# Six-axis tabletop robot arm with camera, lamp and gripper

**Who needs it, and why**
- Makers of small electrical goods load circuit breakers into testers by hand. They want a bench-top arm that looks at a part, picks it up and sets it down.

**Targets**
- 432 mm reach to the wrist centre
- 2 kg payload in any attitude, tool included
- Work 45 mm wide, up to 0.5 kg, seen under its own light
- Return to a point within ±0.03 mm
- Main joints at 180°/s or more, wrist joints at 290°/s
- Base turn of ±140°; wrist bend of ±80° with the tool on
- If power fails, the arm stays where it is and still knows its position

**Limits**
- At most 20 kg with the tool
- Base with its connectors within 190 x 280 mm; upper arm at most 200 mm wide
- Dry indoor cells, IP30, two shifts

**Must fit**
- Bench: four M8 threads on a 135 mm square; two 6 mm dowels 144 mm apart, 49 mm ahead of its centre
- Tool face: ISO 9409-1-31.5-4-M5
- Our control cabinet: six 200 V amplifiers for motors of up to 80 W, and supplies of 24 V and 5 V; one plug at the arm
- On the forearm, for the user: nine signal lines, and four 4 mm air lines at 0.39 MPa, 0.49 at most

**Business**
- 1,000 a year
- Factory cost of 6,000 euros or less, without the cabinet
- We machine, weld, paint and assemble. Regular suppliers offer plastics, forging, sheet metal, extrusion, all kinds of casting, printing, plating, rubber, electronics and drive parts.

## Design

## What full stretch asks of the joints

The arm is hardest to hold when it is stretched level. I estimate the links beyond the shoulder at 2.9, 2.4, 1.7 and 1.2 kg with their drives. The tool comes to about 1.4 kg. With work in its fingers, the 2 kg load centres about 85 mm ahead of the flange.

- J2, shoulder: 9.81 x (2.9 x 0.10 + 2.4 x 0.24 + 1.7 x 0.37 + 1.2 x 0.44 + 2 x 0.59) = 31 N m.
- J3, elbow: 9.81 x (2.4 x 0.03 + 1.7 x 0.16 + 1.2 x 0.23 + 2 x 0.38) = 13.5 N m.
- J4 and J5: 2 x 9.81 x (0.070 + 0.085) = 3 N m.

The cabinet stops at 80 W a motor, so J2 decides how heavy everything beyond it may be. The links are therefore hollow aluminium.

The links are 210 mm from J2 to J3, then 75 mm across and 210 mm along to the wrist centre. Reach is 210 + √(75² + 210²) = 433 mm.

## Where six motors fit

| Choice | Taken | Alternative, and why it loses |
|---|---|---|
| Gears | Strain wave units with crossed roller bearings | Planetary: 3 arcmin of backlash at 503 mm is 0.44 mm, against ±0.03 |
| J1 | Motor beside the axis, belt to a hollow gear | Motor on the axis: blocks the harness |
| J2 | Motor in line with the gear | Belt stage: not needed, because the far hub's 69 mm bore passes the 38 mm motor end and the harness |
| J3 | Motor 110 mm nearer the shoulder, on a belt | In line: a 40 mm motor with a 12 mm harness beside it needs a bore of about 64 mm and a bearing of at least 90 mm, in a barrel 86 mm across |
| J5 | Motor in the forearm, on a belt | In line: 71 mm of motor and 19 mm of gear, in a 66 mm fork |
| J6 | Motor inside the wrist, behind the flange | – |

J4's motor lies in the elbow's tail, 36 mm from the axis of a second hollow gear.

## Torque, axis by axis

All motors turn at about 5,400 rpm at top joint speed. Rated torque is motor torque times ratio times efficiency: for J2, 0.25 x 160 x 0.75 = 30 N m. At J5 and J6 the gear sets the limit.

| Axis | Motor, total ratio | Steady need, N m | Rated / peak, N m | Speed, °/s |
|---|---|---|---|---|
| J1 | 80 W, 120 | acceleration only | 16.5 / 49 | 270 |
| J2 | 80 W, 160 | 31 | 30 / 90 | 202.5 |
| J3 | 50 W, 120 | 13.5 | 13.5 / 36 | 270 |
| J4 | 30 W, 101 | 3 | 4.8 / 14 | 324 |
| J5 | 30 W, 100 | 3 | 5 / 11 | 324 |
| J6 | 30 W, 100 | 1, for a 50 mm offset | 5 / 11 | 324 |

J2 and J3 have no continuous margin for lifting at full stretch. They accelerate on peak torque.

The hollow gears are ordered without lip seals on their fast shafts, because seal drag would use up what these small motors give. Low-friction bearing seals keep the grease in.

The belts are 3GT, 6 mm wide. The hardest pull is at J1: 0.75 N m / 16.7 mm = 45 N at the motor's peak. Catalogues suggest about 80 N at this speed, to be confirmed. Slots in the motor plates give 3 mm of travel for tension.

Every motor has a spring brake and an absolute encoder. Two lithium cells behind the connector panel keep the turn counts, and either can be changed while the other holds them.

## Stops that spare the castings

J2 and J3 each stop on a 10 mm steel peg in an arc groove. At J2's peak the peg takes 90 / 0.044 = 2,045 N. It enters the groove by 3.6 mm, of which its broken edge takes 0.5, so the mean pressure on the aluminium is about 2,045 / (10 x 3.1) = 66 MPa. That is the motor's push alone. The blow of the moving arm must still be worked out, and a buffer added if the groove would yield.

J1 has a steel dog, let into a close pocket, that meets a urethane buffer. J4 and J5 have 6 mm pins. J6 turns ±360° and has no stop.

## One harness through five joints

Power, signals and four air hoses form a trunk about 12 mm across. It rises through J1's 18 mm guard tube, passes the J2 and J3 hubs and runs through J4's 16.5 mm tube. There it fills (11.5 / 16.5)² = 49% of the bore, so it can twist. A thin branch crosses J5 along its axis. The trunk is tied to sheet brackets between joints and lies loose in greased braid across them.

The user's lines end at a plate on the forearm. The camera and lamp cables run outside all the way, over a saddle on the elbow.

## A tool that looks and grips

An 8 mm plate carries everything. The camera looks through a tube in the middle of the ring lamp. A wedge tilts the bought gripper by 20°. The pads stand 39 mm apart shut and 51 mm open, so 45 mm work is held at half stroke. At 33 N a finger and a friction of 0.5, the grip holds 33 N against 5 N of weight.

## What is cast, moulded, turned and cut

| Pieces | Material | Process | Why, and what it asks of the shape |
|---|---|---|---|
| Base and five links | A356 | Sand casting, milled, painted | Cores form the closed rooms. 1.2° draft, and 2 mm of stock on machined faces |
| Seven covers | ABS | Injection moulding | Bosses and screw wells come free. Walls of about 2.2 mm |
| Panels, motor plates, brackets | DC01, 1.52 or 3.04 mm | Laser, some bent | No tooling; two gauges |
| Caps, hubs, guard tubes | 6061-T6 | Turning, drilled in a jig | Fits on one axis |
| Tool plate, wedge, fingers | 6061-T6 | Milling | Few faces, small runs |
| Tool flange, input shafts, pegs | 42CrMo4 | Turning, then milling | Wear and shock |
| Stop dog | C45 | Milling | Takes J1's blow |
| Finger pads | NBR | Die cutting | Flat sheet |

The cost aim rules out milling the links from solid. The upper arm would start as a block of 112 x 309 x 124 mm, or 11.6 kg, for a link of about 2.9 kg with its drives. Pressure die casting needs six large tools and cannot draw the closed rooms.

The same aim gives one forearm cover for both sides, one peg for two joints and one motor pulley for J1 and J3. Motors, gears, belts, bearings, camera, lamp and gripper are bought.

## Building round the harness

1. The harness is tied to the J1 gear. That gear goes under the shoulder, and both go onto the base.
2. The upper arm slides over the shoulder. The J2 gear enters from one side, the motor and hub from the other.
3. Elbow, forearm and wrist follow, each with its gear, stop and belt. The harness is threaded on at every joint.
4. Earth screws, panels and covers close the arm. The tool goes on last.

The motors and belts of J3, J4 and J5 lie under covers held by screws. Those of J1 are behind the floor plate, so the arm must come off the bench to reach them. The harness has no plugs between links, which saves room and contacts. The price is that a new J4 belt means drawing the harness back from the forearm.

## Check against the brief

| Target | Verdict |
|---|---|
| 432 mm reach | Met: 433 mm |
| 2 kg in any attitude | Holding is met by estimate: at standstill the gear's friction helps, so J2's motor holds full stretch with 31 / 160 = 0.19 N m of its 0.25. Lifting there takes 31 N m against a rated 30, so it must be brief. Long stops are left to the brakes. Repeated lifting is not shown: mean torque and motor heat over the worst cycle must be worked out from weighed links and tool, and the links lightened if J2 or J3 passes its rating |
| 45 mm work, 0.5 kg | Met: 39 to 51 mm between the pads; 33 N of grip against 5 N |
| Lit view of the work | To be tested |
| ±0.03 mm | To be tested |
| 180 and 290°/s | Met: 202.5 and 324 |
| Base turn of ±140° | Met by the joint: ±160°; the slack of the outside cables at both ends is to be tested |
| Wrist bend of ±80° with tool | Met: ±90°, but only by a controller limit |
| Power failure | Brakes and battery-backed encoders provided; to be tested |
| 20 kg | Met by estimate: 16.4 kg |
| Base 190 x 280 mm | Met: 170 x 248 mm, socket included |
| Upper arm 200 mm | Met: 176 mm |
| IP30 | To be tested; running gaps between links are 1 to 2 mm |
| Two-shift duty | To be tested |
| Bench, tool face | Met: 10 mm holes for M8 on 135 mm; 6 mm reamed holes 144 mm apart, 49 mm ahead; flange drawn to ISO 9409-1-31.5-4-M5 |
| Cabinet, one plug | Met for the arm; the camera and lamp have cables of their own to the cabinet. Can you accept these two? Inside, they would thicken the trunk in J4's tube |
| User lines | Nine signal lines: met. Four air lines: met on the bare arm, but the gripper takes two of them. Will two free lines do? If not, its hoses must run outside, beside the camera's cable |
| 6,000 euros | Not costed; served by sand castings, shared pieces and small motors. A priced parts list must settle it |
| 1,000 a year | Not shown: that is 6,000 castings, whose milling and assembly hours must be worked out |

Still open, to be settled before release:
- The J3 gear's nominal torque is about 10 N m, so long work at full stretch shortens its life. Its hours on two shifts must be calculated; if too few, J3 needs a larger gear.
- Past 90° of J5 the tool pinches its hoses, and past 100° it meets the forearm. The hard stop, at about 123°, does not protect it. J5's groove must be shortened to end between 80° and 90°.
- The J5 motor's shaft and pulley run only about 1 mm from their cover, which must bulge there.

One thing I do not accept: with J2 turning ±120° and J4 ±160°, the trunk would flex at their ends as on a radius of about 15 mm, where 20 is usual. It carries 200 V and the links' earth, so J2 is limited to ±90° and J4 to ±120°, three quarters of that travel (15 / 20 = 0.75). J2's groove ends 1.5° past its limit. J4 is held by the controller alone: its hard stop, at about 163°, does not protect the trunk. A wider one, ending the turn just past 120°, is not in the model yet and must be added. Level reach stays 433 mm, but lower down it shrinks. The trunk's life must be tested.

design.py (build123d, millimetres) builds the pieces and their assembly, and ends with product, the parts list, where each made piece names the folder of its shop programs. Its other words: bodies: what moves as one, the first standing still; joins: how the copies of a body hold; joints: a tree, each at 0 in the pose drawn; stops: copies that meet at the end of a range; couples: gears, screws, belts and cables; order: each copy with the way it comes from, and how far; show: about six seconds of the product at work; stands: false if it is held, hung or bolted down; mounted: what a wall, door or bench holds; yearly: how many are made in a year; spec: the ratings, loads, sizes and flows of such a product; drives: what moves each axis; tools: tool points with their payload; unit: two parts of one bought reducer or screw; harnesses: wires and cables with their ends, holds and runs, cut to length. Part 1 of 5:

FILE: design.py
"""Six-axis tabletop robot arm of 432 mm reach, with a lamp, a camera and a two-finger gripper on its flange."""

import math
from functools import cache
from typing import NamedTuple

from build123d import *


# Each link is drawn with the arm upright and the elbow square: the forearm points to -x,
# gears and belts lie on the drive side (-y), the harness on the cable side (+y).
FRONT, REAR = Vector(-1, 0, 0), Vector(1, 0, 0)
DRIVE, CABLE = Vector(0, -1, 0), Vector(0, 1, 0)
DOWN, UP = Vector(0, 0, -1), Vector(0, 0, 1)
SIDES = (DRIVE, CABLE)
ORIGIN = Vector(0, 0, 0)
STANDING = (Align.CENTER, Align.CENTER, Align.MIN)
HANGING = (Align.CENTER, Align.CENTER, Align.MAX)


class Holes(NamedTuple):
    """Like holes, by their mouths. kind: drill, ream or tap. A through hole's depth is the wall that it passes."""
    name: str
    points: list
    out: Vector
    d: float
    depth: float
    kind: str = "drill"
    blind: bool = False
    pitch: float = 0


class Seat(NamedTuple):
    """A round machined recess, by the middle of its floor. A fit is bored to H7 and has a lead-in."""
    name: str
    at: Vector
    out: Vector
    d: float
    depth: float
    fit: bool = False


class Recess(NamedTuple):
    """A milled recess with round corners, by the middle of its floor."""
    name: str
    at: Vector
    out: Vector
    length: float
    width: float
    r: float
    depth: float
    spin: float = 0


class Track(NamedTuple):
    """The arc groove in which a stop peg or pin runs, about a joint's axis."""
    name: str
    at: Vector
    out: Vector
    r: float
    middle: float
    sweep: float
    width: float
    depth: float = 4


class Gear(NamedTuple):
    """A hat-type strain wave unit. Heights count from the flexspline's flange."""
    od: float
    outer_pcd: float
    outer_n: int
    spline_d: float
    inner_pcd: float
    inner_n: int
    thread: float
    flange: float
    ring: float
    race: float
    stack: float
    teeth_d: float
    pilot: float
    roller_d: float
    mouth: float


class Motor(NamedTuple):
    """An AC servomotor with brake and absolute encoder. flat_from: from the flange's face to the step of the shaft's flat."""
    frame: float
    pilot: float
    pcd: float
    thread: float
    shaft_d: float
    shaft: float
    flat_from: float
    stator: float
    brake: float
    encoder: float
    power_plug: str


class Turned(NamedTuple):
    """A turned piece about z: its outside and its bore as steps (diameter, from, to)."""
    outside: list
    inside: list = ()
    edge: float = 0.4


class Clip(NamedTuple):
    """The E-clip that holds a wave generator against its shaft's shoulder: its size, its outside, and the height of the hub's face."""
    d: float
    outside: float
    at: float


class Pulley(NamedTuple):
    """A bought 3GT pulley, from its hub's end at z = 0. screw: thread and length of its set screw."""
    teeth: int
    bore: float
    width: float
    hub_d: float
    hub: float
    flange_d: float = 0
    screw: tuple = ()


def facing(at, out, spin=0):
    """The place at a point whose z points along out."""
    across = CABLE if abs(out.X) > 0.99 else REAR - out * out.X
    return Plane(origin=at, x_dir=across, z_dir=out).location * Rot(0, 0, spin)


def spot(place, *point):
    """Where a point of a placed piece lies."""
    return (place * Pos(Vector(*point))).position


def ring(at, out, pcd, count, first=None):
    """The points of a bolt circle; the first lies half a step round unless it is given."""
    first = 180 / count if first is None else first
    return [spot(facing(at, out, first + 360 * k / count), pcd / 2, 0, 0) for k in range(count)]


def grid(at, out, length, width=0):
    """Two points in a row, or the four corners of a rectangle."""
    return [spot(facing(at, out), u, v, 0) for u in sorted({-length / 2, length / 2}) for v in sorted({-width / 2, width / 2})]


def on_side(out, y, points):
    """Points (x, z) on the face that lies y out on that side."""
    return [Vector(x, 0, z) + out * y for x, z in points]


# ---------------------------------------------------------------- Axes
J2_HEIGHT = 280
ARM_LENGTH = 210
ELBOW_OFFSET = 75
FOREARM_LENGTH = 210
FLANGE_REACH = 70
SQUARE = 90  # J3 with the forearm square to the upper arm
LIMITS = {"J1": (-160, 160), "J2": (-90, 90), "J3": (19, 160), "J4": (-120, 120), "J5": (-120, 120), "J6": (-360, 360)}  # J2 and J4 spare the harness
POSE = {"J1": -63, "J2": 31, "J3": 109, "J4": 107, "J5": -55, "J6": 0}

# ---------------------------------------------------------------- Shop standards
PITCH = {2: 0.4, 2.5: 0.45, 3: 0.5, 4: 0.7, 5: 0.8, 6: 1, 8: 1.25}
CLEAR = {2: 2.4, 2.5: 2.9, 3: 3.4, 4: 4.5, 5: 5.5, 6: 6.6}
LEAD_IN = 0.4
PLAY = 0.03  # a pilot or journal is this much under its bore
GRIP = 0.042  # a pressed collar is this much over its bore: twice IT7
SNUG, SNUG_SMALL = 0.012, 0.006  # interference of the one tight ring of a ball bearing, and of a miniature bearing
SLIDE = 0.02  # a hub is this much under its bearing's bore, and floats in it
BOND = 0.025  # play for the retaining compound in which a miniature bearing's outer ring settles and sets
END_FLOAT = 0.2  # left beside a ball bearing, so that the stack of tolerances cannot preload it
STOCK = 2  # on cast faces that are machined
DRAFT = 1.2
WALL = 5
THIN, THICK = 1.52, 3.04  # steel sheet, 16 and 11 gauge
STOP_PIN, PIN_GRIP = 6, 0.02  # J4 and J5; an m6 pin's hole is reamed this much under
STOP_PEG, PEG_STEP, PEG_FLAT = 10, 12, 1.2  # J2 and J3: diameter, length of the round part, and how far past the axis its tail is cut back
OVERRUN = {"J2": 1.5, "J3": 1.5, "J4": 43, "J5": 3}  # degrees from a joint's limit to its hard stop; a groove's play adds up to one. The controller keeps J4's limit

# ---------------------------------------------------------------- Gears and motors
SIZE_20 = Gear(od=90, outer_pcd=84, outer_n=12, spline_d=70, inner_pcd=62, inner_n=16, thread=3, flange=3, ring=18.5, race=21.5, stack=29, teeth_d=51, pilot=54, roller_d=72, mouth=66)
SIZE_17 = Gear(od=80, outer_pcd=74, outer_n=12, spline_d=60, inner_pcd=54, inner_n=16, thread=3, flange=3, ring=17, race=20, stack=26.5, teeth_d=44, pilot=48, roller_d=63, mouth=58)
SIZE_14 = Gear(od=70, outer_pcd=64, outer_n=8, spline_d=50, inner_pcd=44, inner_n=8, thread=3, flange=2.5, ring=16.5, race=17.5, stack=23.5, teeth_d=36, pilot=38, roller_d=53, mouth=48)
SIZE_11 = Gear(od=56, outer_pcd=50, outer_n=8, spline_d=40, inner_pcd=35, inner_n=6, thread=2.5, flange=2, ring=11, race=14, stack=19, teeth_d=28, pilot=30, roller_d=41, mouth=36)
MOTOR_80 = Motor(frame=40, pilot=30, pcd=46, thread=4, shaft_d=8, shaft=20, flat_from=4, stator=52, brake=26, encoder=18, power_plug="Micro-Fit 2x4")
MOTOR_50 = MOTOR_80._replace(stator=42)
MOTOR_30 = Motor(frame=28, pilot=20, pcd=32, thread=2.5, shaft_d=5, shaft=13, flat_from=3, stator=38, brake=19, encoder=14, power_plug="DF11 2x5")
MOTOR_FLANGE = 5
ENCODER_PLUG = "JST GH 5"
SOCKET_SIZES = {MOTOR_80.power_plug: (13.3, 7.3, 6.1), MOTOR_30.power_plug: (12.4, 5.4, 4.6), ENCODER_PLUG: (8, 4.6, 3.1)}
J1_MOTOR_SPIN, J3_MOTOR_SPIN = 90, 45
SEALED_RING = 23.5  # a sealed hollow unit's outer ring together with its end cover
SPLINE_COVER = 8  # its end cover on the circular spline


def sealed_length(gear):
    return SEALED_RING - gear.ring + gear.stack + SPLINE_COVER


def travel(joint):
    """From hard stop to hard stop."""
    return LIMITS[joint][1] - LIMITS[joint][0] + 2 * OVERRUN[joint]


# ---------------------------------------------------------------- Base (origin on the bench, on J1)
BASE_TOP = 155
DRUM_R, DRUM_FLOOR = 80, 7
RIM_R, RIM_FROM, FLARE_FROM = 85, 144, 116
FOOT, FOOT_BOLTS, FOOT_R, FOOT_TOP, BOLT_PAD = 160, 135, 10, 22, 15
ARCH_WIDTH, ARCH_TOP, ARCH_RIB = 70, 31, 5
BOX_WIDTH, BOX_END, BOX_LIP, BOX_FLOOR, BOX_R = 113, 140, 3, 8, 10
BOX_START, BOX_ROOF, BOX_EDGE = 50, (153, 140), 2.5
DECK_UNDER, DECK_TOP = 127, 137
PANEL_Z, PANEL_WIDTH, PANEL_HEIGHT = 74, 105, 122
J1_MOTOR = Vector(-50, 0, 104)
J1_SEAT = Seat("J1 gear seat", UP * 134, UP, SIZE_20.spline_d, 3, True)
J1_PASSAGE = Seat("J1 pulley passage", UP * DECK_UNDER, UP, 46, 7)
DECK_FACE = Seat("deck top", UP * DECK_TOP, UP, 152, STOCK + 3)
DECK_BACK = Seat("deck underside", UP * DECK_UNDER, DOWN, 72, STOCK)
J1_SHAFT_RELIEF = Seat("J1 motor shaft relief", Vector(J1_MOTOR.X, 0, DECK_UNDER), DOWN, 40, STOCK)  # 3 over the shaft's end
J1_SPLINE_HOLES = Holes("J1 spline screws", ring(J1_SEAT.at, UP, SIZE_20.inner_pcd, SIZE_20.inner_n), UP, CLEAR[3], 7)
J1_PLATE_SCREWS = [(8, -31), (8, 31)]
J1_PLATE_HOLES = Holes("J1 motor plate screws", [J1_MOTOR + (x, y, THICK) for x, y in J1_PLATE_SCREWS], DOWN, 4, 10, "tap", True)
J1_POSTS = [Seat("J1 motor post", p, DOWN, 18, STOCK) for p in J1_PLATE_HOLES.points]
BUFFER_HOLE = Holes("J1 stop buffer", [Vector(0, 66, DECK_TOP)], UP, 8, DECK_TOP - DECK_UNDER + STOCK, "tap")
BOLT_HOLES = Holes("bench bolts", grid(UP * BOLT_PAD, UP, FOOT_BOLTS, FOOT_BOLTS), UP, 10, BOLT_PAD)
BOLT_SEATS = [Seat("bolt seat", p, UP, 17.5, STOCK) for p in BOLT_HOLES.points]
REFERENCE_HOLES = Holes("reference holes", grid((-49, 0, 0), DOWN, 0, 144), DOWN, 6, FOOT_TOP, "ream")
FLOOR_SEAT = Seat("floor plate seat", UP * DRUM_FLOOR, DOWN, 158, DRUM_FLOOR)
FLOOR_HOLES = Holes("floor plate screws", ring(FLOOR_SEAT.at, DOWN, 160, 4), DOWN, 3, 8, "tap", True)
FLOOR_EARS = [Seat("floor plate ear", p, DOWN, 16, DRUM_FLOOR) for p in FLOOR_HOLES.points]
UNDERPASS = Recess("underpass", FLOOR_SEAT.at, DOWN, ARCH_WIDTH + 1, FOOT + 30, 10, DRUM_FLOOR)
PANEL_SEAT = Recess("panel seat", Vector(BOX_END, 0, PANEL_Z), REAR, PANEL_WIDTH + 1, PANEL_HEIGHT + 1, 7, BOX_LIP)
PANEL_SCREWS = [(y, z) for y in (-48, 48) for z in (-54, 12, 54)]
PANEL_HOLES = Holes("panel screws", [PANEL_SEAT.at + (0, y, z) for y, z in PANEL_SCREWS], REAR, 3, 7, "tap", True)

# ---------------------------------------------------------------- Shoulder (same origin)
J2_AT = UP * J2_HEIGHT
SKIRT_FROM = BASE_TOP + 1
NECK_HALF = 42
# An outline is a chain of circles (x, z, radius, radius of the flank to the next), anticlockwise; hollow curves are negative, 0 is straight.
NECK = [(0, J2_HEIGHT, 55, 0), (-75, 223, -37, -78), (-100, 143, 20, 0), (100, 143, 20, -78), (75, 223, -37, 0)]
RIDGE = [(0, 186, 24, -190), (-100, 139, 24, 0), (100, 139, 24, -190)]  # the skirt beside the neck
RIDGE_FALL = [(34, 0), (88, 11)]
RIDGE_BLEND, NECK_EDGE = [(41.8, -4), (43.6, 0), (49, 3.3)], 2.5
NECK_CROWN = [(0, 0), (21, 0.6), (NECK_HALF, 1.8)]  # how far the outline draws in at each y
J1_OUTPUT = Seat("J1 output seat", J1_SEAT.at + UP * sealed_length(SIZE_20), DOWN, SIZE_20.od, 5, True)
J1_RING_HOLES = Holes("J1 ring screws", ring(J1_OUTPUT.at, DOWN, SIZE_20.outer_pcd, SIZE_20.outer_n), DOWN, 3, 8, "tap", True)
J2_SEAT = Seat("J2 gear seat", J2_AT + DRIVE * 40, DRIVE, SIZE_20.spline_d, 2, True)
J2_MOTOR_FACE = Seat("J2 motor face", J2_AT + DRIVE * 33, CABLE, 72, STOCK)
J2_MOTOR_PILOT = Seat("J2 motor pilot", J2_MOTOR_FACE.at, DRIVE, MOTOR_80.pilot, 7, True)
J2_SPLINE_HOLES = Holes("J2 spline screws", ring(J2_SEAT.at, DRIVE, SIZE_20.inner_pcd, SIZE_20.inner_n), DRIVE, CLEAR[3], 7)
J2_MOTOR_HOLES = Holes("J2 motor screws", ring(J2_SEAT.at, DRIVE, MOTOR_80.pcd, 2, 135), DRIVE, 4, 7, "tap")
J2_BEARING = (75, 95, 10)  # 6815
J2_BEARING_SEAT = Seat("J2 bearing seat", J2_AT + CABLE * (NECK_HALF - J2_BEARING[2]), CABLE, J2_BEARING[1] - SNUG, J2_BEARING[2], True)
SHOULDER_PAD = Recess("accessory pad", Vector(0, -83, 182), DRIVE, 25, 12, 5.9, 3)
SHOULDER_PAD_HOLES = Holes("accessory threads", grid(SHOULDER_PAD.at, DRIVE, 15), DRIVE, 4, 8, "tap", True)
DOG_OVAL = Recess("stop screw recess", Vector(0, -81, 164), DRIVE, 20, 10, 4.9, 5)
# The J1 stop dog is let into a close pocket whose walls take the blow; its screws only keep it from dropping.
DOG_SIZE, DOG_R, DOG_PLAY, DOG_SCREWS = (20, 18, 38), 5, 0.06, 10
DOG_SEAT = Recess("stop dog seat", Vector(0, -64, 179), DOWN, DOG_SIZE[0] + DOG_PLAY, DOG_SIZE[1] + DOG_PLAY, DOG_R, 23)
DOG_HOLES = Holes("stop dog screws", grid(DOG_OVAL.at, DRIVE, DOG_SCREWS), DRIVE, CLEAR[3], 8)
MARK_WAY, MARK_DEPTH, MARK_HEIGHT = -25, 0.8, 4  # the flat on the skirt's edge for the J1 mark

# ---------------------------------------------------------------- Upper arm (origin on J2)
J3_AT = UP * ARM_LENGTH
ARM = [(0, 0, 56, 0), (66, 47, -24, -900), (76, 172, -39, 0), (0, ARM_LENGTH, 43, 1700)]
ARM_HALF, CHEEK_INSIDE, CHEEK_FLOOR = 60, 44, 49
# The bridge's front leans back, clear of the rolling forearm with the elbow folded to its stop
BRIDGE = [(-6, 85, 25, 70), (11, 90, 24, 150), (-17, 128, 16, 0), (-31, 100, 12, 0), (-34, 87, 9, 70)]
ARM_SCREWS = [(-43, 42), (30, 42), (-35, 177), (26, 177)]
ARM_COVER_HOLES = [Holes("cover screws", on_side(out, ARM_HALF, ARM_SCREWS), out, 3, 8, "tap", True) for out in SIDES]
J2_OUTPUT = Seat("J2 output seat", DRIVE * (40 + SIZE_20.stack - SIZE_20.ring), DRIVE, SIZE_20.od, 9.5, True)
J2_PASSAGE = Seat("J2 spline passage", DRIVE * CHEEK_INSIDE, DRIVE, 74, 6.5)
J2_RING_HOLES = Holes("J2 ring screws", ring(J2_OUTPUT.at, DRIVE, SIZE_20.outer_pcd, SIZE_20.outer_n), DRIVE, 3, 6.5, "tap")
J2_TRACK = Track("J2 stop track", J2_AT + DRIVE * NECK_HALF, DRIVE, 44, 90, travel("J2"), STOP_PEG + 1)
J2_PEG_SEAT = Seat("J2 stop peg seat", J2_PASSAGE.at + UP * J2_TRACK.r, DRIVE, STOP_PEG, ARM_HALF - CHEEK_INSIDE, True)
J2_HUB_FACE = Seat("J2 hub face", CABLE * 51, CABLE, 96, 9)
J2_HUB_BORE = Seat("J2 hub bore", CABLE * CHEEK_INSIDE, CABLE, 80, 7, True)
J2_HUB_PCD, J3_HUB_PCD, J5_HUB_PCD = 88, 61, 33
J2_HUB_HOLES = Holes("J2 hub screws", ring(J2_HUB_FACE.at, CABLE, J2_HUB_PCD, 6, 0), CABLE, 3, 7, "tap")
J3_PAD = Seat("J3 spline face", J3_AT + DRIVE * 43, CABLE, 50, STOCK)
J3_CAP_FACE = Seat("J3 cap face", J3_AT + DRIVE * CHEEK_FLOOR, DRIVE, 56, STOCK)
J3_CAP_BORE = Seat("J3 cap bore", J3_PAD.at, DRIVE, SIZE_14.pilot, 6, True)
J3_SPLINE_HOLES = Holes("J3 spline screws", ring(J3_CAP_FACE.at, DRIVE, SIZE_14.inner_pcd, SIZE_14.inner_n), DRIVE, CLEAR[3], 6)
J3_HUB_FACE = Seat("J3 hub face", J3_AT + CABLE * CHEEK_FLOOR, CABLE, 70, STOCK)
J3_HUB_BORE = Seat("J3 hub bore", J3_AT + CABLE * CHEEK_INSIDE, CABLE, 53, 5, True)
J3_HUB_HOLES = Holes("J3 hub screws", ring(J3_HUB_FACE.at, CABLE, J3_HUB_PCD, 4), CABLE, 3, 5, "tap")
J3_PEG_R = 34
J3_PEG_SEAT = Seat("J3 stop peg seat", J3_HUB_BORE.at + UP * J3_PEG_R, CABLE, STOP_PEG, ARM_HALF - CHEEK_INSIDE, True)
J3_CENTRES, J3_BELT_WAY = 110, 266
J3_MOTOR = spot(facing(J3_CAP_FACE.at, DRIVE, J3_BELT_WAY), J3_CENTRES, 0, 0)
J3_PLATE_SCREWS = [(-22, -33), (24, -37), (24, 26)]
J3_PLATE_FACE = Recess("J3 motor plate face", J3_MOTOR + (1, 0, -4), DRIVE, 64, 82, 7, STOCK)
J3_PLATE_HOLES = Holes("J3 motor plate screws", [J3_MOTOR + (x, 0, z) for x, z in J3_PLATE_SCREWS], DRIVE, 3, 5, "tap")
BRACKET_SCREWS, BRACKET_REACH = 9, 10  # a cable bracket's two screws: apart, and from its leg
ARM_BRACKET_FACE = Recess("cable bracket face", Vector(17, 53, 139), CABLE, 22, 24, 4, STOCK)
ARM_BRACKET_HOLES = Holes("cable bracket screws", grid(ARM_BRACKET_FACE.at + REAR * 2, CABLE, 0, BRACKET_SCREWS), CABLE, 3, 6, "tap", True)
ARM_LUG_FACE = Seat("earth lug face", Vector(-24, 53, 158), CABLE, 16, STOCK)
ARM_LUG_HOLE = Holes("earth lug screw", [ARM_LUG_FACE.at], CABLE, 3, 6, "tap", True)

# ---------------------------------------------------------------- Elbow (origin on J4, above J3)
J3_IN_ELBOW = DOWN * ELBOW_OFFSET
SEAM, SEAM_GAP = 88, 2  # the J4 seam, ahead of J3
ELBOW_FRONT = SEAM - SEAM_GAP / 2
TAIL, TAIL_R = 101, 36
BODY_HALF = 46  # half the width and half the height of elbow and forearm at the seam
ELBOW = [(TAIL - TAIL_R, 0, TAIL_R, 1200), (-SEAM, 0, BODY_HALF, 1200)]
BODY_CROWN = [(0, 0), (24, 1), (BODY_HALF + STOCK, 3)]
KNUCKLE = [(0, -ELBOW_OFFSET, 43, -40), (24, -24, 20, 0), (-52, -22, 22, -150)]
SCALLOP = [(0, -ELBOW_OFFSET, 44, 0), (-80, -96, 48, 0), (60, -120, 44, 0)]  # what the arm's cheeks sweep
SCALLOP_WALL = 3  # left between the scallop and the tail's room, where the covers' rims seat
ELBOW_SCREWS = [(-69, 23), (-69, -23), (83, 0)]
ELBOW_COVER_HOLES = [Holes("cover screws", on_side(out, BODY_HALF, ELBOW_SCREWS), out, 3, 7, "tap", True) for out in SIDES]
ELBOW_PAD = Recess("accessory pad", Vector(-60, 0, 46.5), UP, 24, 50, 7, STOCK)
ELBOW_PAD_HOLES = Holes("accessory threads", grid(ELBOW_PAD.at, UP, 0, 26), UP, 4, 9, "tap")
J3_OUTPUT = Seat("J3 output seat", J3_IN_ELBOW + DRIVE * (43 - SIZE_14.stack), DRIVE, SIZE_14.od, 4, True)
J3_WELL = Seat("J3 gear well", J3_OUTPUT.at + DRIVE * 4, DRIVE, 77, 18.5)
J3_RING_HOLES = Holes("J3 ring screws", ring(J3_OUTPUT.at, DRIVE, SIZE_14.outer_pcd, SIZE_14.outer_n), DRIVE, 3, 9, "tap")
J3_TIP_BEARING, J3_SHAFT_BEARING, J3_BEARING = (5, 11, 5), (6, 13, 5), (40, 52, 7)  # 685, 686, 6808
J3_TIP_SEAT = Seat("J3 input bearing seat", J3_OUTPUT.at + CABLE * (J3_TIP_BEARING[2] + END_FLOAT), DRIVE, J3_TIP_BEARING[1] + BOND, J3_TIP_BEARING[2] + END_FLOAT, True)
J3_TIP_RELIEF = Seat("inner ring relief", J3_TIP_SEAT.at + CABLE, DRIVE, 9, 1)
J3_BEARING_SEAT = Seat("J3 bearing seat", J3_IN_ELBOW + CABLE * (NECK_HALF - J3_BEARING[2]), CABLE, J3_BEARING[1] - SNUG, J3_BEARING[2], True)
J3_TRACK = Track("J3 stop track", J3_IN_ELBOW + CABLE * NECK_HALF, CABLE, J3_PEG_R, sum(LIMITS["J3"]) / 2 - 180, travel("J3"), STOP_PEG + 1, 5.5)
J4_SPIGOT = 2  # how far the J4 gear enters the forearm
J4_SEAT = Seat("J4 gear seat", FRONT * (ELBOW_FRONT + SEAM_GAP + J4_SPIGOT - sealed_length(SIZE_17)), FRONT, SIZE_17.od, 6.5, True)
J4_WELL = Seat("J4 gear well", J4_SEAT.at + FRONT * J4_SEAT.depth, FRONT, 82, 30.5)
BULKHEAD = 7
J4_RING_HOLES = Holes("J4 ring screws", ring(J4_SEAT.at, FRONT, SIZE_17.outer_pcd, SIZE_17.outer_n), FRONT, 3, BULKHEAD, "tap")
J4_FLUTES = [Seat("flute", p + FRONT * 13, FRONT, 13.2, 24) for p in J4_RING_HOLES.points]  # room in the well for the drill's chuck and the driver
# The forearm's pin runs in the mouth of the well, up to a steel stop that is let into a corner of the elbow's face.
J4_PIN_R, J4_STOP_WAY, J4_STOP_SPAN, J4_STOP_R, J4_STOP_SCREW, J4_STOP_SUNK = 36, 225, (31, 53), 3.5, 48, 7
J4_STOP_SIZE = (J4_STOP_SPAN[1] - J4_STOP_SPAN[0], round(2 * J4_PIN_R * math.sin(math.radians(travel("J4") / 2)) - STOP_PIN))
J4_STOP_PLACE = facing(FRONT * (ELBOW_FRONT - J4_STOP_SUNK), FRONT, J4_STOP_WAY)
J4_STOP_SEAT = Recess("J4 stop seat", spot(J4_STOP_PLACE, sum(J4_STOP_SPAN) / 2, 0, 0), FRONT, *[size + 0.2 for size in J4_STOP_SIZE], J4_STOP_R, J4_STOP_SUNK, J4_STOP_WAY)
J4_STOP_HOLE = Holes("J4 stop screw", [spot(J4_STOP_PLACE, J4_STOP_SCREW, 0, 0)], FRONT, 4, 8, "tap", True)
J4_CENTRES, J4_BELT_WAY = 36, 204
J4_MOTOR = spot(facing(FRONT * 20, FRONT, J4_BELT_WAY), J4_CENTRES, 0, 0)
J4_BRACKET_HOLES = Holes("J4 bracket screws", on_side(DRIVE, BODY_HALF, [(-47, -13), (-47, -23)]), DRIVE, 3, 6, "tap", True)
ELBOW_BRACKET_FACE = Recess("cable bracket face", Vector(32, 12, -19), CABLE, 24, 22, 5, STOCK)
ELBOW_BRACKET_HOLES = Holes("cable bracket screws", grid(ELBOW_BRACKET_FACE.at + REAR * 2, CABLE, 0, BRACKET_SCREWS), CABLE, 3, 6, "tap", True)
ELBOW_LUG_HOLE = Holes("earth lug screw", on_side(CABLE, BODY_HALF, [(-48, -19)]), CABLE, 3, 6, "tap", True)

# ---------------------------------------------------------------- Forearm (origin at the wrist centre)
FOREARM_END = FOREARM_LENGTH - SEAM - SEAM_GAP / 2
FOREARM = [(FOREARM_LENGTH - SEAM, 0, BODY_HALF, 1600), (0, 0, 41.5, 1600)]
FORK_HALF, FORK_FLOOR, THROAT, THROAT_R = 33, 40, 66, 28
FORK_WALL, THROAT_WALL = 6, 4.5
THROAT_HATCH = 60  # the driver's way to the J4 screws, closed by the throat cover
THROAT_SCREWS = 70
THROAT_HOLES = Holes("throat cover screws", grid(REAR * THROAT, FRONT, 0, THROAT_SCREWS), FRONT, 3, THROAT_WALL + 0.5, "tap")
FOREARM_SCREWS = [(24, 34), (24, -34), (115, 0)]
FOREARM_COVER_HOLES = [Holes("cover screws", on_side(out, BODY_HALF, FOREARM_SCREWS), out, 3, 7, "tap", True) for out in SIDES]
J4_OUTPUT = Seat("J4 output seat", REAR * (FOREARM_END - J4_SPIGOT), REAR, SIZE_17.spline_d, J4_SPIGOT, True)
J4_PASSAGE = 42
J4_SPLINE_HOLES = Holes("J4 spline screws", ring(J4_OUTPUT.at, REAR, SIZE_17.inner_pcd, SIZE_17.inner_n), REAR, CLEAR[3], 6)
J4_SCREW_FACE = Seat("J4 screw face", J4_OUTPUT.at + FRONT * J4_SPLINE_HOLES.depth, FRONT, 61, STOCK + 2)
J4_PIN_HOLE = Holes("J4 stop pin", ring(REAR * FOREARM_END, FRONT, 2 * J4_PIN_R, 1, J4_STOP_WAY - 180), REAR, STOP_PIN - PIN_GRIP, 7, "ream", True)
J5_CAP_SEAT = Seat("J5 cap seat", DRIVE * FORK_FLOOR, DRIVE, 69, BODY_HALF - FORK_FLOOR, True)
J5_PASSAGE = Seat("J5 gear passage", DRIVE * FORK_HALF, DRIVE, 57.5, FORK_FLOOR - FORK_HALF)
J5_CENTRES, J5_BELT_WAY = 90, -14
J5_CAP_PCD = 63.5
J5_CAP_SPIN = J5_BELT_WAY + 180 / SIZE_11.inner_n  # both runs of the belt pass between the heads of the cap's screws
J5_CAP_HOLES = Holes("J5 cap screws", ring(J5_CAP_SEAT.at, DRIVE, J5_CAP_PCD, 6, J5_CAP_SPIN), DRIVE, 2.5, J5_PASSAGE.depth, "tap")
J5_NOTCH_DEPTH = 3  # the belt's way through the collar round the cap, down to the cap's face
J5_BELT_NOTCH = Recess("J5 belt notch", spot(facing(DRIVE * BODY_HALF, DRIVE, J5_BELT_WAY), J5_CAP_SEAT.d / 2, 0, -J5_NOTCH_DEPTH), DRIVE, 14, 26, 4, J5_NOTCH_DEPTH, J5_BELT_WAY)
J5_HUB_FACE = Seat("J5 hub face", CABLE * FORK_FLOOR, CABLE, 62, STOCK)
J5_HUB_BORE = Seat("J5 hub bore", CABLE * FORK_HALF, CABLE, 24, J5_PASSAGE.depth, True)
J5_HUB_HOLES = Holes("J5 hub screws", ring(J5_HUB_FACE.at, CABLE, J5_HUB_PCD, 4), CABLE, 2.5, J5_PASSAGE.depth, "tap")
J5_PIN_R = 25
J5_PIN_HOLE = Holes("J5 stop pin", [J5_HUB_FACE.at + FRONT * J5_PIN_R], CABLE, STOP_PIN - PIN_GRIP, J5_PASSAGE.depth, "ream")
J5_MOTOR = spot(facing(J5_CAP_SEAT.at, DRIVE, J5_BELT_WAY), J5_CENTRES, 0, 0)
J5_PLATE_SCREWS = [(-10, 24), (10, 24)]
J5_PLATE_FACE = Recess("J5 motor plate face", J5_MOTOR + UP * 8, DRIVE, 40, 48, 4, STOCK)
J5_PLATE_HOLES = Holes("J5 motor plate screws", [J5_MOTOR + (x, 0, z) for x, z in J5_PLATE_SCREWS], DRIVE, 3, FORK_WALL, "tap")
CLIP_FACE, FOREARM_LUG_FACE = [Seat(name, Vector(61, FORK_FLOOR, z), CABLE, d, STOCK) for name, z, d in (("cable clip face", -7, 24), ("earth lug face", 22, 16))]
CLIP_HOLE = Holes("cable clip screw", [CLIP_FACE.at], CABLE, 3, 6, "tap", True)
FOREARM_LUG_HOLE = Holes("earth lug screw", [FOREARM_LUG_FACE.at], CABLE, 3, 6, "tap", True)
OUTLET_SEAT = Recess("outlet plate seat", Vector(99, -18, 42), UP, 42, 40, 4, 5)
OUTLET_WINDOW = Recess("outlet window", OUTLET_SEAT.at + DOWN * 9.5, UP, 23, 34, 4, 9.5)
OUTLET_SCREWS = 34
OUTLET_HOLES = Holes("outlet plate screws", grid(OUTLET_SEAT.at, UP, OUTLET_SCREWS), UP, 3, 6, "tap", True)

# ---------------------------------------------------------------- Wrist (origin at the wrist centre)
WRIST_D, WRIST_NOSE, WRIST_BACK, WRIST_TAIL, WRIST_HALF = 65, 47, 33, 54, 31
WRIST = [(30, 0, 27, 150), (0, 0, 40, 150)]
J5_OUTPUT = Seat("J5 output seat", DRIVE * (FORK_FLOOR - SIZE_11.stack), DRIVE, SIZE_11.od, 10, True)
J5_RING_HOLES = Holes("J5 ring screws", ring(J5_OUTPUT.at, DRIVE, SIZE_11.outer_pcd, SIZE_11.outer_n), DRIVE, 2.5, 5.5, "tap")
J5_TIP_BEARING, J5_SHAFT_BEARING, J5_BEARING = (4, 9, 4), (5, 11, 5), (20, 32, 7)  # 684, 685, 6804
J5_TIP_SEAT = Seat("J5 input bearing seat", J5_OUTPUT.at + CABLE * (3.5 + END_FLOAT), DRIVE, J5_TIP_BEARING[1] + BOND, 3.5 + END_FLOAT, True)
J5_TIP_RELIEF = Seat("inner ring relief", J5_TIP_SEAT.at + CABLE * 0.3, DRIVE, 7.5, 0.3)
J5_BEARING_SEAT = Seat("J5 bearing seat", CABLE * (WRIST_HALF - J5_BEARING[2]), CABLE, J5_BEARING[1] - SNUG, J5_BEARING[2], True)
J5_TRACK = Track("J5 stop track", CABLE * WRIST_HALF, CABLE, J5_PIN_R, 180, travel("J5"), STOP_PIN + 1)
J6_MOTOR = FRONT * 30
J6_SEAT = Seat("J6 flange seat", FRONT * 35, FRONT, 48, WRIST_NOSE - 35, True)
J6_PCD, J6_COUNT = 59, 12
J6_RING_HOLES = Holes("J6 ring screws", ring(FRONT * WRIST_NOSE, FRONT, J6_PCD, J6_COUNT), FRONT, 2.5, 6.5, "tap", True)
WRIST_CHANNEL = Recess("channel", Vector(24, 22, 35), CABLE, 42, 10, 4.9, WRIST_HALF - 22, 18)  # along the top edge of the cable side
WRIST_TIE = Vector(27, 21, 0)  # the bridge between two holes in the wall, to which the J6 branch is tied
WRIST_TIE_GROOVE = Recess("tie groove", Vector(WRIST_TIE.X, WRIST_HALF - 1.5, 0), CABLE, 5, 14, 2.45, 1.5)
WRIST_TIE_HOLES = Holes("tie holes", grid(WRIST_TIE_GROOVE.at, CABLE, 0, 9), CABLE, 3, WRIST_TIE_GROOVE.at.Y - WRIST_TIE.Y)
WRIST_LUG_HOLE = Holes("earth lug screw", [Vector(WRIST_BACK, -19.5, -7)], REAR, 3, 6, "tap", True)

# ---------------------------------------------------------------- Covers
COVER_WALL = 2.2
ARM_COVER_TOP, ARM_COVER_LEAN, ARM_COVER_EDGE = 88, 15, 6
ARM_COVER_CROWN = (340, 1520)  # radii across and along the arm
ARM_HEAD_SEATS = [80, 80, 71, 71]  # the y at which each cover screw's head bears
BEVEL = [(BODY_HALF, 3), (51, 5.8), (56, 13)]
BEVEL_INSIDE = [(BODY_HALF, 5.3), (50, 7.6), (56 - COVER_WALL, 13)]
TAIL_FALL = [(-20, 56.5), (45, 54.2), (105, 49.5)]  # the elbow cover's face in plan
ELBOW_HEAD_SEATS = [52, 52, 48]
FOREARM_HEAD_SEAT = 48.2
HEAD_WELL = 8
CAP_RIM, CAP_END, CAP_SEAT = (61, 52, 7), (50, 39, 13), 3.5
CAP_HOLES = Holes("wrist cap screws", [Vector(WRIST_BACK, -22, z) for z in (-17, 17)], REAR, 2.5, 5.5, "tap", True)

# ---------------------------------------------------------------- Turned pieces, z outward along their joint
TEETH_BACK = 1.5  # a gear's teeth end this far inside its spline face
J2_CAP = Turned([(SIZE_20.mouth - PLAY, -2, 0), (SIZE_20.od, 0, 5)])
J3_CAP = Turned([(SIZE_14.pilot - PLAY, -7, 0), (53, 0, 3), (20, 3, 7)], [(J3_SHAFT_BEARING[1] + BOND, -7, 6), (10.5, 6, 7)])
J5_CAP = Turned([(14, -3.5, -1.2), (SIZE_11.pilot - PLAY, -1.2, 0), (J5_CAP_SEAT.d - PLAY, 0, 3)], [(J5_SHAFT_BEARING[1] + BOND, -3.5, 2), (9, 2, 3)])
J2_HUB = Turned([(J2_BEARING[0] - SLIDE, -19, END_FLOAT - 9), (J2_HUB_BORE.d - PLAY, END_FLOAT - 9, 0), (95, 0, 4)], [(69, -19, 4)], 0.8)
J3_HUB = Turned([(J3_BEARING[0] - SLIDE, -14, END_FLOAT - 7), (43, END_FLOAT - 7, -5), (J3_HUB_BORE.d - PLAY, -5, 0), (69, 0, 3)], [(34, -14, 3)], 0.6)
J5_HUB = Turned([(J5_BEARING[0] - SLIDE, -16, END_FLOAT - 9), (22.5, END_FLOAT - 9, -7), (J5_HUB_BORE.d - PLAY, -7, 0), (40, 0, 2.5)], [(16, -16, 2.5)])
J3_SHAFT = Turned([(J3_TIP_BEARING[0] + SNUG_SMALL, -5, 0), (6.01, 0, 22), (8, 22, 30.5), (J3_SHAFT_BEARING[0] + SNUG_SMALL, 30.5, 49)], edge=0.25)
J5_SHAFT = Turned([(J5_TIP_BEARING[0] + SNUG_SMALL, -3.5, 0.5), (5.01, 0.5, 15), (6.6, 15, 16), (J5_SHAFT_BEARING[0] + SNUG_SMALL, 16, 31.5)], edge=0.25)
J3_CLIP, J5_CLIP, CLIP_THICK = Clip(5, 11, 11), Clip(4, 9.3, 9), 0.7
PEG = Turned([(STOP_PEG + 0.03, 0, 21)], edge=0.5)  # twice IT7 over its seat
FLAT = 0.5  # depth of the flat on a shaft
J1_HOLLOW, J4_HOLLOW = (21, 30), (19, 25)  # bore and outside of the hollow input shafts of sizes 20 and 17
J1_GUARD = Turned([(19.6, -70, -5), (J1_HOLLOW[0] + GRIP, -5, -1.5), (24.5, -1.5, 0)], [(18, -70, 0)], 0.3)
J4_GUARD = Turned([(18.1, -66, -4), (J4_HOLLOW[0] - PLAY, -4, 0), (36, 0, 2)], [(16.5, -66, 2)], 0.3)  # its screwed flange keeps it square in the shaft
J4_GUARD_PCD = 30
J6_FLANGE = Turned([(42, -17, -11.5), (J6_SEAT.d - PLAY, -11.5, 0), (WRIST_D, 0, 4.5)], [(MOTOR_30.pilot, -17, -12), (36, -12, -9), (SIZE_11.spline_d, -9, 4.5)])


def flange_holes(name, thickness, pcd, count, thread, first=None):
    return Holes(name, ring(UP * thickness, UP, pcd, count, first), UP, CLEAR[thread], thickness)


J2_CAP_DRILLING = [flange_holes("ring screws", 5, SIZE_20.outer_pcd, SIZE_20.outer_n, 3)]
J3_CAP_DRILLING = [flange_holes("spline screws", 3, SIZE_14.inner_pcd, SIZE_14.inner_n, 3)]
J5_CAP_DRILLING = [flange_holes("spline screws", 3, SIZE_11.inner_pcd, SIZE_11.inner_n, 2.5), flange_holes("cap screws", 3, J5_CAP_PCD, 6, 2.5, 0)]
J2_HUB_DRILLING = [flange_holes("hub screws", 4, J2_HUB_PCD, 6, 3, 0)]
J3_HUB_DRILLING = [flange_holes("hub screws", 3, J3_HUB_PCD, 4, 3)]
J5_HUB_DRILLING = [flange_holes("hub screws", 2.5, J5_HUB_PCD, 4, 2.5)]
J4_GUARD_HOLES = flange_holes("flange screws", 2, J4_GUARD_PCD, 3, 2.5)
J6_FLANGE_DRILLING = [Holes("ring screws", ring(ORIGIN, DOWN, J6_PCD, J6_COUNT), DOWN, CLEAR[2.5], 4.5),
                      Holes("motor screws", ring(DOWN * 17, UP, MOTOR_30.pcd, 2, 135), DOWN, 2.5, 5, "tap")]

# The tool flange, ISO 9409-1-31.5-4-M5, from its face: pilot 40 h8, recess 20 H7 x 6, four M5 x 8, pin hole 5 H7 x 7
FLANGE_D, FLANGE_RECESS, FLANGE_PCD, FLANGE_SPIGOT, OUTPUT_PCD = 40, 20, 31.5, 24, 13
TOOL_FLANGE = Turned([(FLANGE_SPIGOT - PLAY, -13.5, -12), (FLANGE_D - 0.02, -12, 0)], [(19.5, -9, -6), (FLANGE_RECESS, -6, 0)])  # its blind floor, set on sealant, shuts the J6 gear's grease in
FLANGE_THREADS = Holes("tool threads", ring(ORIGIN, UP, FLANGE_PCD, 4), UP, 5, 8, "tap", True)
FLANGE_PIN_HOLE = Holes("tool pin hole", ring(ORIGIN, UP, FLANGE_PCD, 1, 0), UP, 5, 7, "ream", True)
FLANGE_SCREW_HOLES = Holes("output screws", ring(DOWN * 9, UP, OUTPUT_PCD, 6), UP, CLEAR[3], 4.5)

# ---------------------------------------------------------------- Belt stages
BELT_PITCH, BELT_WIDTH, BELT_BACK, PITCH_LINE = 3, 6, 1.26, 0.38  # 3GT, rubber with glass cords
GROOVE_R, GROOVE_DEPTH = 1, 1.14  # the 3GT groove, drawn as one arc
PULLEY_WIDTH = BELT_WIDTH + 1
PULLEY_FLANGE = 0.5  # only the motors' pulleys have flanges, so each belt slides off the other
MOTOR_PULLEY = Pulley(teeth=35, bore=MOTOR_80.shaft_d, width=PULLEY_WIDTH, hub_d=17, hub=5.5, flange_d=36, screw=(3, 5))  # J1 and J3
J1_PULLEY = Pulley(teeth=42, bore=J1_HOLLOW[0], width=PULLEY_WIDTH, hub_d=33.5, hub=4)
J3_PULLEY = Pulley(teeth=42, bore=J3_SHAFT_BEARING[0], width=PULLEY_WIDTH, hub_d=14, hub=5, screw=(3, 4))
J4_MOTOR_PULLEY = Pulley(teeth=34, bore=MOTOR_30.shaft_d, width=PULLEY_WIDTH, hub_d=12, hub=4, flange_d=35, screw=(2.5, 4))
J4_PULLEY = Pulley(teeth=34, bore=J4_HOLLOW[1], width=PULLEY_WIDTH, hub_d=33, hub=6, screw=(3, 4))
J5_PULLEY = Pulley(teeth=20, bore=J5_SHAFT_BEARING[0], width=PULLEY_WIDTH, hub_d=12, hub=1.5, screw=(2.5, 5))
J5_MOTOR_PULLEY = J5_PULLEY._replace(flange_d=22)
J1_PULLEY_PILOT, J1_PULLEY_PCD = 3, 25.5
J1_PULLEY_HOLES = Holes("shaft screws", ring(UP * (J1_PULLEY.hub + J1_PULLEY.width), UP, J1_PULLEY_PCD, 4), UP, CLEAR[2.5], 8)
TENSION = 3  # length of the slots in a motor plate

# ---------------------------------------------------------------- Sheet pieces
BRACKET_WIDTH, BRACKET_FOOT, BRACKET_HEIGHT, BRACKET_R, BRACKET_WINDOW = 18, 15, 22, 2, (10, 6, 13)  # window: wide, high, its height
J4_FOOT = (-53, -28, -8)  # the J4 bracket's foot: its front end, and from z to z
FLOOR_BRACKET = Vector(52, 0, DRUM_FLOOR)
SOCKET_AT, SOCKET_BORE, SOCKET_SCREWS = Vector(20, -18, THICK), 44.5, 38
UNION_THREAD, UNION_PITCH = 6, 0.75
PANEL_UNIONS = Holes("air unions", grid((-25, -9, THICK), UP, 20, 19), UP, UNION_THREAD, THICK, "tap", pitch=UNION_PITCH)
PANEL_SOCKET_HOLES = Holes("socket screws", grid(SOCKET_AT, UP, SOCKET_SCREWS, SOCKET_SCREWS), UP, 3, THICK, "tap")
PANEL_EARTH_HOLES = Holes("earth screw", [Vector(-35, -39, THICK)], UP, 4, THICK, "tap")
BOARD_AT, BOARD_SIZE, BOARD_SCREWS, BOARD_THICK, STANDOFF = Vector(0, 31, THICK), (84, 40), (76, 32), 1.6, 8
BOARD_R, BOARD_HOLE = 3, 3.2
CELL_PLUS, CELL_ROW, CELL_PEGS, PEG_D = 21.5, 9, [(-2.75, -6), (-49.25, 6)], 2.6  # the two cell holders
PANEL_STANDOFFS = Holes("board standoffs", grid(BOARD_AT, UP, *BOARD_SCREWS), UP, 4.2, THICK)
OUTLET_UNIONS = Holes("air unions", grid((0, -6.5, THICK), UP, 13, 11), UP, UNION_THREAD, THICK, "tap", pitch=UNION_PITCH)
USER_SOCKET, USER_SOCKET_BODY = Vector(1, 10.5, THICK), (18, 9.5, 2.5)  # D-sub 9, IEC 60807-3; its body behind the flange: long, wide, corner
JACK_HOLES = Holes("jack screws", grid(USER_SOCKET, UP, 25), UP, 3, THICK, "tap")

# ---------------------------------------------------------------- Tool (origin on the flange's face)
TOOL_PLATE = [(36, -20, 18, 0), (-8, 32, 22, 0), (-66, 34, 14, 0), (-66, -40, 14, 0), (6, -40, 18, 0)]
TOOL_THICK, TOOL_SPIGOT, TOOL_TURN = 8, 3, 114
LENS_AT = Vector(-60, 32, 0)
CAMERA_SIZE, CAMERA_SHIFT = (44, 120, 32), -42
LAMP_D, LAMP_BACK_D, LAMP_DEPTH = 136, 118, 44
LAMP_TUBE = (18, 21)  # bore and outside of the tube that shuts the light off from the lens
LENS = [(32, 13), (17, 56)]  # diameter and length of its barrel, and of its nose, which reaches the lamp's face
LAMP_POST = Turned([(12, 0, 42)], [(CLEAR[5], 0, 42)])
GRIPPER_AT, GRIPPER_TURN, GRIPPER_TILT = Vector(20, -29, TOOL_THICK), 30, 20
WEDGE_SIZE, WEDGE_SCREWS = (44, 28, 36), 22
GRIPPER_SIZE, GUIDE_SIZE, JAW_SIZE, JAW_AT, JAW_STROKE = (54, 28, 58), (64, 28, 16), (20, 14, 6), 10.5, 6
FINGER_LENGTH, FINGER_ROOT, FINGER_HEEL, FINGER_TIP = 54, 12, 8, 5.5
WORK_WIDTH, PAD_SIZE, PAD_R = 45, (13, 30, 1.5), 2  # the work is gripped at half stroke: the pads stand 39 apart shut, as drawn, and 51 open
FINGER_FACE = WORK_WIDTH / 2 + PAD_SIZE[2] - JAW_AT - JAW_STROKE / 2
TOOL_SCREW_SEATS = [Seat("counterbore", p.rotate(Axis.Z, TOOL_TURN) + UP * 3, UP, 9.5, TOOL_THICK - 3) for p in FLANGE_THREADS.points]
TOOL_SCREW_HOLES = Holes("flange screws", [s.at for s in TOOL_SCREW_SEATS], UP, CLEAR[5], 3)
TOOL_PIN_HOLE = Holes("flange pin", [FLANGE_PIN_HOLE.points[0].rotate(Axis.Z, TOOL_TURN) + UP * TOOL_THICK], UP, FLANGE_PIN_HOLE.d - PIN_GRIP, TOOL_THICK, "ream")
CAMERA_THREADS = Holes("camera threads", grid(ORIGIN, DOWN, 24, 60), DOWN, 4, 10)
CAMERA_HOLES = Holes("camera screws", [p + LENS_AT + (0, CAMERA_SHIFT, TOOL_THICK) for p in CAMERA_THREADS.points], UP, CLEAR[4], TOOL_THICK)
LAMP_HOLES = Holes("lamp screws", [Vector(x, y, TOOL_THICK) for x, y in ((-30, 38), (-13, 45))], UP, CLEAR[5], TOOL_THICK)

TOOL_BRACKETS = {"tool cables": Pos(28, 21, TOOL_THICK) * Rot(0, 0, 217), "tool hose": Pos(-22, -56.5, TOOL_THICK) * Rot(0, 0, 90)}
TOOL_BRACKET_HOLES = Holes("cable bracket screws", [spot(place, p) for place in TOOL_BRACKETS.values() for p in grid(REAR * BRACKET_REACH, UP, 0, BRACKET_SCREWS)],
                           UP, 3, TOOL_THICK, "tap")
WEDGE_FOOT_HOLES = Holes("plate screws", grid(ORIGIN, DOWN, WEDGE_SCREWS), DOWN, 5, 10, "tap", True)
WEDGE_PLACE = Pos(GRIPPER_AT) * Rot(0, 0, GRIPPER_TURN)
WEDGE_HOLES = Holes("wedge screws", [spot(WEDGE_PLACE, p) for p in WEDGE_FOOT_HOLES.points], UP, CLEAR[5], TOOL_THICK)
WEDGE_TOP = Pos(0, 0, WEDGE_SIZE[2]) * Rot(0, GRIPPER_TILT, 0)
WEDGE_TOP_HOLES = Holes("gripper screws", [spot(WEDGE_TOP, 0, y, 0) for y in (-8, 8)], UP.rotate(Axis.Y, GRIPPER_TILT), 4, 10, "tap", True)
FINGER_HOLES = Holes("jaw screws", grid((-5, 0, FINGER_ROOT), UP, 0, 7), UP, CLEAR[3], FINGER_ROOT)


# ================================================================ Features that many pieces share
def drill(*groups):
    """Cuts groups of holes into the piece that is being built."""
    for g in groups:
        with Locations(*[facing(p, g.out) for p in g.points]):
            Cylinder(g.d / 2, g.depth, align=HANGING, mode=Mode.SUBTRACT)
            if g.blind:
                Cylinder(core_size(g) / 2, core_depth(g), align=HANGING, mode=Mode.SUBTRACT)


def core_size(g):
    """The drill that goes before a tap or a reamer."""
    if g.kind == "tap":
        size = g.d - (g.pitch or PITCH[g.d])
        return round(size, 2) if size < 3 else round(size + 0.01, 1)
    return round(g.d - 0.2, 1) if g.kind == "ream" else g.d


def core_depth(g):
    return g.depth + {"tap": 2 * (g.pitch or PITCH.get(g.d, 1)), "ream": 0.8, "drill": 0}[g.kind]


def bore(*seats):
    for s in seats:
        with Locations(facing(s.at, s.out)):
            Cylinder(s.d / 2, s.depth, align=STANDING, mode=Mode.SUBTRACT)
            if s.fit:
                with Locations((0, 0, s.depth)):
                    Cone(s.d / 2 - LEAD_IN, s.d / 2 + LEAD_IN, 2 * LEAD_IN, align=HANGING, mode=Mode.SUBTRACT)


def sink(*recesses):
    for r in recesses:
        with BuildSketch(facing(r.at, r.out, r.spin)) as floor:
            RectangleRounded(r.length, r.width, r.r)
        extrude(floor.sketch, r.depth, mode=Mode.SUBTRACT)


def groove(track):
    with BuildSketch(facing(track.at, track.out)) as slot:
        with BuildLine(mode=Mode.PRIVATE):
            path = CenterArc((0, 0), track.r, track.middle - track.sweep / 2, track.sweep)
        SlotArc(path, track.width)
    extrude(slot.sketch, track.depth, dir=-track.out, mode=Mode.SUBTRACT)


def face_off(out, at, lean=0):
    """Takes away all that lies further out than at; a moulded end wall leans."""
    with Locations(facing(at if isinstance(at, Vector) else out * at, out) * Rot(0, lean, 0)):
        Box(900, 900, 200, align=STANDING, mode=Mode.SUBTRACT)


def cast_end(out, at):
    """Ends a casting with stock, and with draft to both sides of the parting."""
    for lean in (-DRAFT, DRAFT):
        turn = Rot(0, lean, 0) if out.X else Rot(lean, 0, 0)
        with Locations(facing(out * (at + STOCK + 1.5), out) * turn):
            Box(900, 900, 200, align=STANDING, mode=Mode.SUBTRACT)


def flank(a, b):
    """The outward normals where the flank from circle a leaves it and where it meets circle b."""
    span = Vector(b[0] - a[0], b[1] - a[1])
    way = span.normalized()
    if not a[3]:
        normal = way.rotate(Axis.Z, -math.degrees(math.acos((a[2] - b[2]) / span.length)))
        return normal, normal
    p, q = a[3] - a[2], a[3] - b[2]
    normal = way.rotate(Axis.Z, -math.degrees(math.acos((q * q - p * p - span.length ** 2) / (2 * p * span.length))))
    return normal, (span + normal * p) / q


def outline(chain, y=0.0, inset=0.0, plane=Plane.XZ):
    """A link's side outline at y, drawn in by inset."""
    normals = [flank(a, b) for a, b in zip(chain, chain[1:] + chain[:1])]
    with BuildSketch(plane.offset(-y)) as sketch:
        with BuildLine():
            for k, (x, z, r, bow) in enumerate(chain):
                centre, (x2, z2, r2, _) = Vector(x, z), chain[(k + 1) % len(chain)]
                arrive, (leave, meet) = normals[k - 1][1], normals[k]
                start, end = centre + leave * (r - inset), Vector(x2, z2) + meet * (r2 - inset)
                TangentArc(centre + arrive * (r - inset), start, tangent=arrive.rotate(Axis.Z, 90))
                if bow:
                    TangentArc(start, end, tangent=leave.rotate(Axis.Z, 90))
                else:
                    Line(start, end)
        make_face()
    return sketch.sketch


def crowned(chain, rows, both=True):
    """A body lofted through a link's outline at rows of (y, inset), to one or both sides."""
    with BuildPart() as body:
        loft([outline(chain, y, inset) for y, inset in rows])
        if both:
            mirror(about=Plane.XZ)
    return body.part


def drafted(y0, y1, inset=0.0, angle=DRAFT):
    """Rows for a wall that leans in from y0 to y1."""
    return [(y0, inset), (y1, inset + abs(y1 - y0) * math.tan(math.radians(angle)))]


def rounded_box(x, y, z, r):
    """A cored room between pairs of x, y and z, with all its edges round."""
    with BuildPart() as room:
        with Locations((sum(x) / 2, sum(y) / 2, sum(z) / 2)):
            Box(x[1] - x[0], y[1] - y[0], z[1] - z[0])
        fillet(room.edges(), r)
    return room.part


def plug(at, out, d, length, r=0.0, taper=0.0):
    """A round boss or core from a point outward; r rounds its edges, taper narrows it on the way."""
    with BuildPart() as body:
        with Locations(facing(at, out)):
            if taper:
                Cone(d / 2, d / 2 - length * math.tan(math.radians(taper)), length, align=STANDING)
            else:
                Cylinder(d / 2, length, align=STANDING)
        if r:
            fillet(body.edges().filter_by(GeomType.CIRCLE), r)
    return body.part


def half_section(points):
    """The sketch to revolve about z, from corners (radius, z)."""
    with BuildSketch(Plane.XZ) as sketch:
        with BuildLine():
            Polyline(*points, close=True)
        make_face()
    return sketch.sketch


# ================================================================ Castings
def box_section(x, inset=0.0):
    """The connector box across x: its roof falls to the rear, and roof and floor have draft from the middle."""
    roof = BOX_ROOF[0] + (BOX_ROOF[1] - BOX_ROOF[0]) * (x - BOX_START) / (BOX_END - BOX_START) - inset
    half, floor = BOX_WIDTH / 2 - inset, BOX_FLOOR + inset
    fall = half * math.tan(math.radians(DRAFT))
    with BuildSketch(Plane.YZ.offset(x)) as sketch:
        Polygon((0, floor), (half, floor + fall), (half, roof - fall), (0, roof), (-half, roof - fall), (-half, floor + fall), align=None)
        fillet(sketch.vertices().filter_by(lambda v: abs(v.X) > 1), BOX_R - inset)
    return sketch.sketch


def foot():
    corner = FOOT_BOLTS / 2
    plan = [(x, y, FOOT_R, 920) for x, y in ((corner, -corner), (corner, corner), (-corner, corner), (-corner, -corner))]
    slab = [(x, z, 10, 0) for x, z in ((90, -10), (90, FOOT_TOP - 9), (-90, FOOT_TOP - 9), (-90, -10))]
    arch = [(x * (ARCH_WIDTH / 2 - 6), z - 6, 6, 0) for x, z in ((1, -20), (1, ARCH_TOP), (-1, ARCH_TOP), (-1, -20))]
    with BuildPart() as body:
        add(crowned(slab, drafted(0, FOOT / 2 + 2)))
        add(crowned(arch, drafted(0, FOOT / 2 + 2, -ARCH_RIB - 1.5)))
        for side in (-1, 1):
            add(crowned(arch, drafted(side * (FOOT / 2 + 3), side * 50), both=False), mode=Mode.SUBTRACT)
        extrude(outline(plan, 20, 0.2, Plane.XY), 80, dir=UP, mode=Mode.INTERSECT)
        for seat in BOLT_SEATS:  # the foot steps down round each bolt
            with BuildSketch(Pos(seat.at + UP * 1.6) * Rot(-math.copysign(DRAFT, seat.at.Y), 0, 0)):
                with Locations((seat.at.X / 10, seat.at.Y / 10)):
                    RectangleRounded(36, 36, 11)
            extrude(amount=10, mode=Mode.SUBTRACT)
    return body.part


@cache
def base_skin():
    with BuildPart() as box:
        loft([box_section(BOX_START), box_section(BOX_END + BOX_LIP)])
        fillet(box.faces().sort_by(Axis.X)[-1].edges(), BOX_EDGE)
        loft([box_section(BOX_END, BOX_LIP), box_section(BOX_END + 10, BOX_LIP)])
    with BuildPart() as skin:
        with BuildSketch(Plane.XZ):
            with BuildLine():
                Polyline((RIM_R, RIM_FROM), (RIM_R, BASE_TOP + 8), (0, BASE_TOP + 8), (0, -8), (DRUM_R, -8), (DRUM_R, FLARE_FROM))
                TangentArc((DRUM_R, FLARE_FROM), (RIM_R, RIM_FROM), tangent=(0, 1))
            make_face()
        revolve()
        add(box.part)
        add(foot())
        cast_end(UP, BASE_TOP)
        cast_end(DOWN, 0)
        cast_end(REAR, BOX_END + BOX_LIP)
    return skin.part


@cache
def base_room():
    """Under the deck, over the deck and in the box."""
    inside = 2 * (DRUM_R - WALL)
    with BuildPart() as room:
        loft([box_section(BOX_START - 10, WALL), box_section(BOX_END - 10, WALL)])
        add(plug(UP * (DECK_UNDER - STOCK - 5), UP, 2 * DRUM_R + 2, 50), mode=Mode.SUBTRACT)
        add(plug(UP * (DECK_UNDER - STOCK), DOWN, inside, DECK_UNDER + 25, r=4))
        for post in J1_POSTS:
            add(plug(post.at + DOWN * STOCK, UP, post.d - 5, 23, taper=-3), mode=Mode.SUBTRACT)
        add(plug(UP * (DECK_TOP + STOCK), UP, inside + 6, 45, r=3))
        add(plug(UP * 110, UP, J1_PASSAGE.d - 2 * STOCK, 40))
        add(rounded_box((BOX_END - 25, BOX_END + 35), (-44, 44), (PANEL_Z - 53, PANEL_Z + 53), 6))
        cast_end(UP, BASE_TOP + 20)
        cast_end(DOWN, 18)
        cast_end(REAR, BOX_END + 22)
    return room.part


def make_base():
    with BuildPart() as base:
        add(base_skin())
        add(base_room(), mode=Mode.SUBTRACT)
        face_off(DOWN, 0)
        face_off(UP, BASE_TOP)
        face_off(REAR, BOX_END + BOX_LIP)
        bore(FLOOR_SEAT, *FLOOR_EARS, DECK_BACK, J1_SHAFT_RELIEF, *J1_POSTS, DECK_FACE, J1_SEAT, J1_PASSAGE, *BOLT_SEATS)
        sink(UNDERPASS, PANEL_SEAT)
        drill(BOLT_HOLES, REFERENCE_HOLES, FLOOR_HOLES, J1_SPLINE_HOLES, J1_PLATE_HOLES, BUFFER_HOLE, PANEL_HOLES)
    return base.part
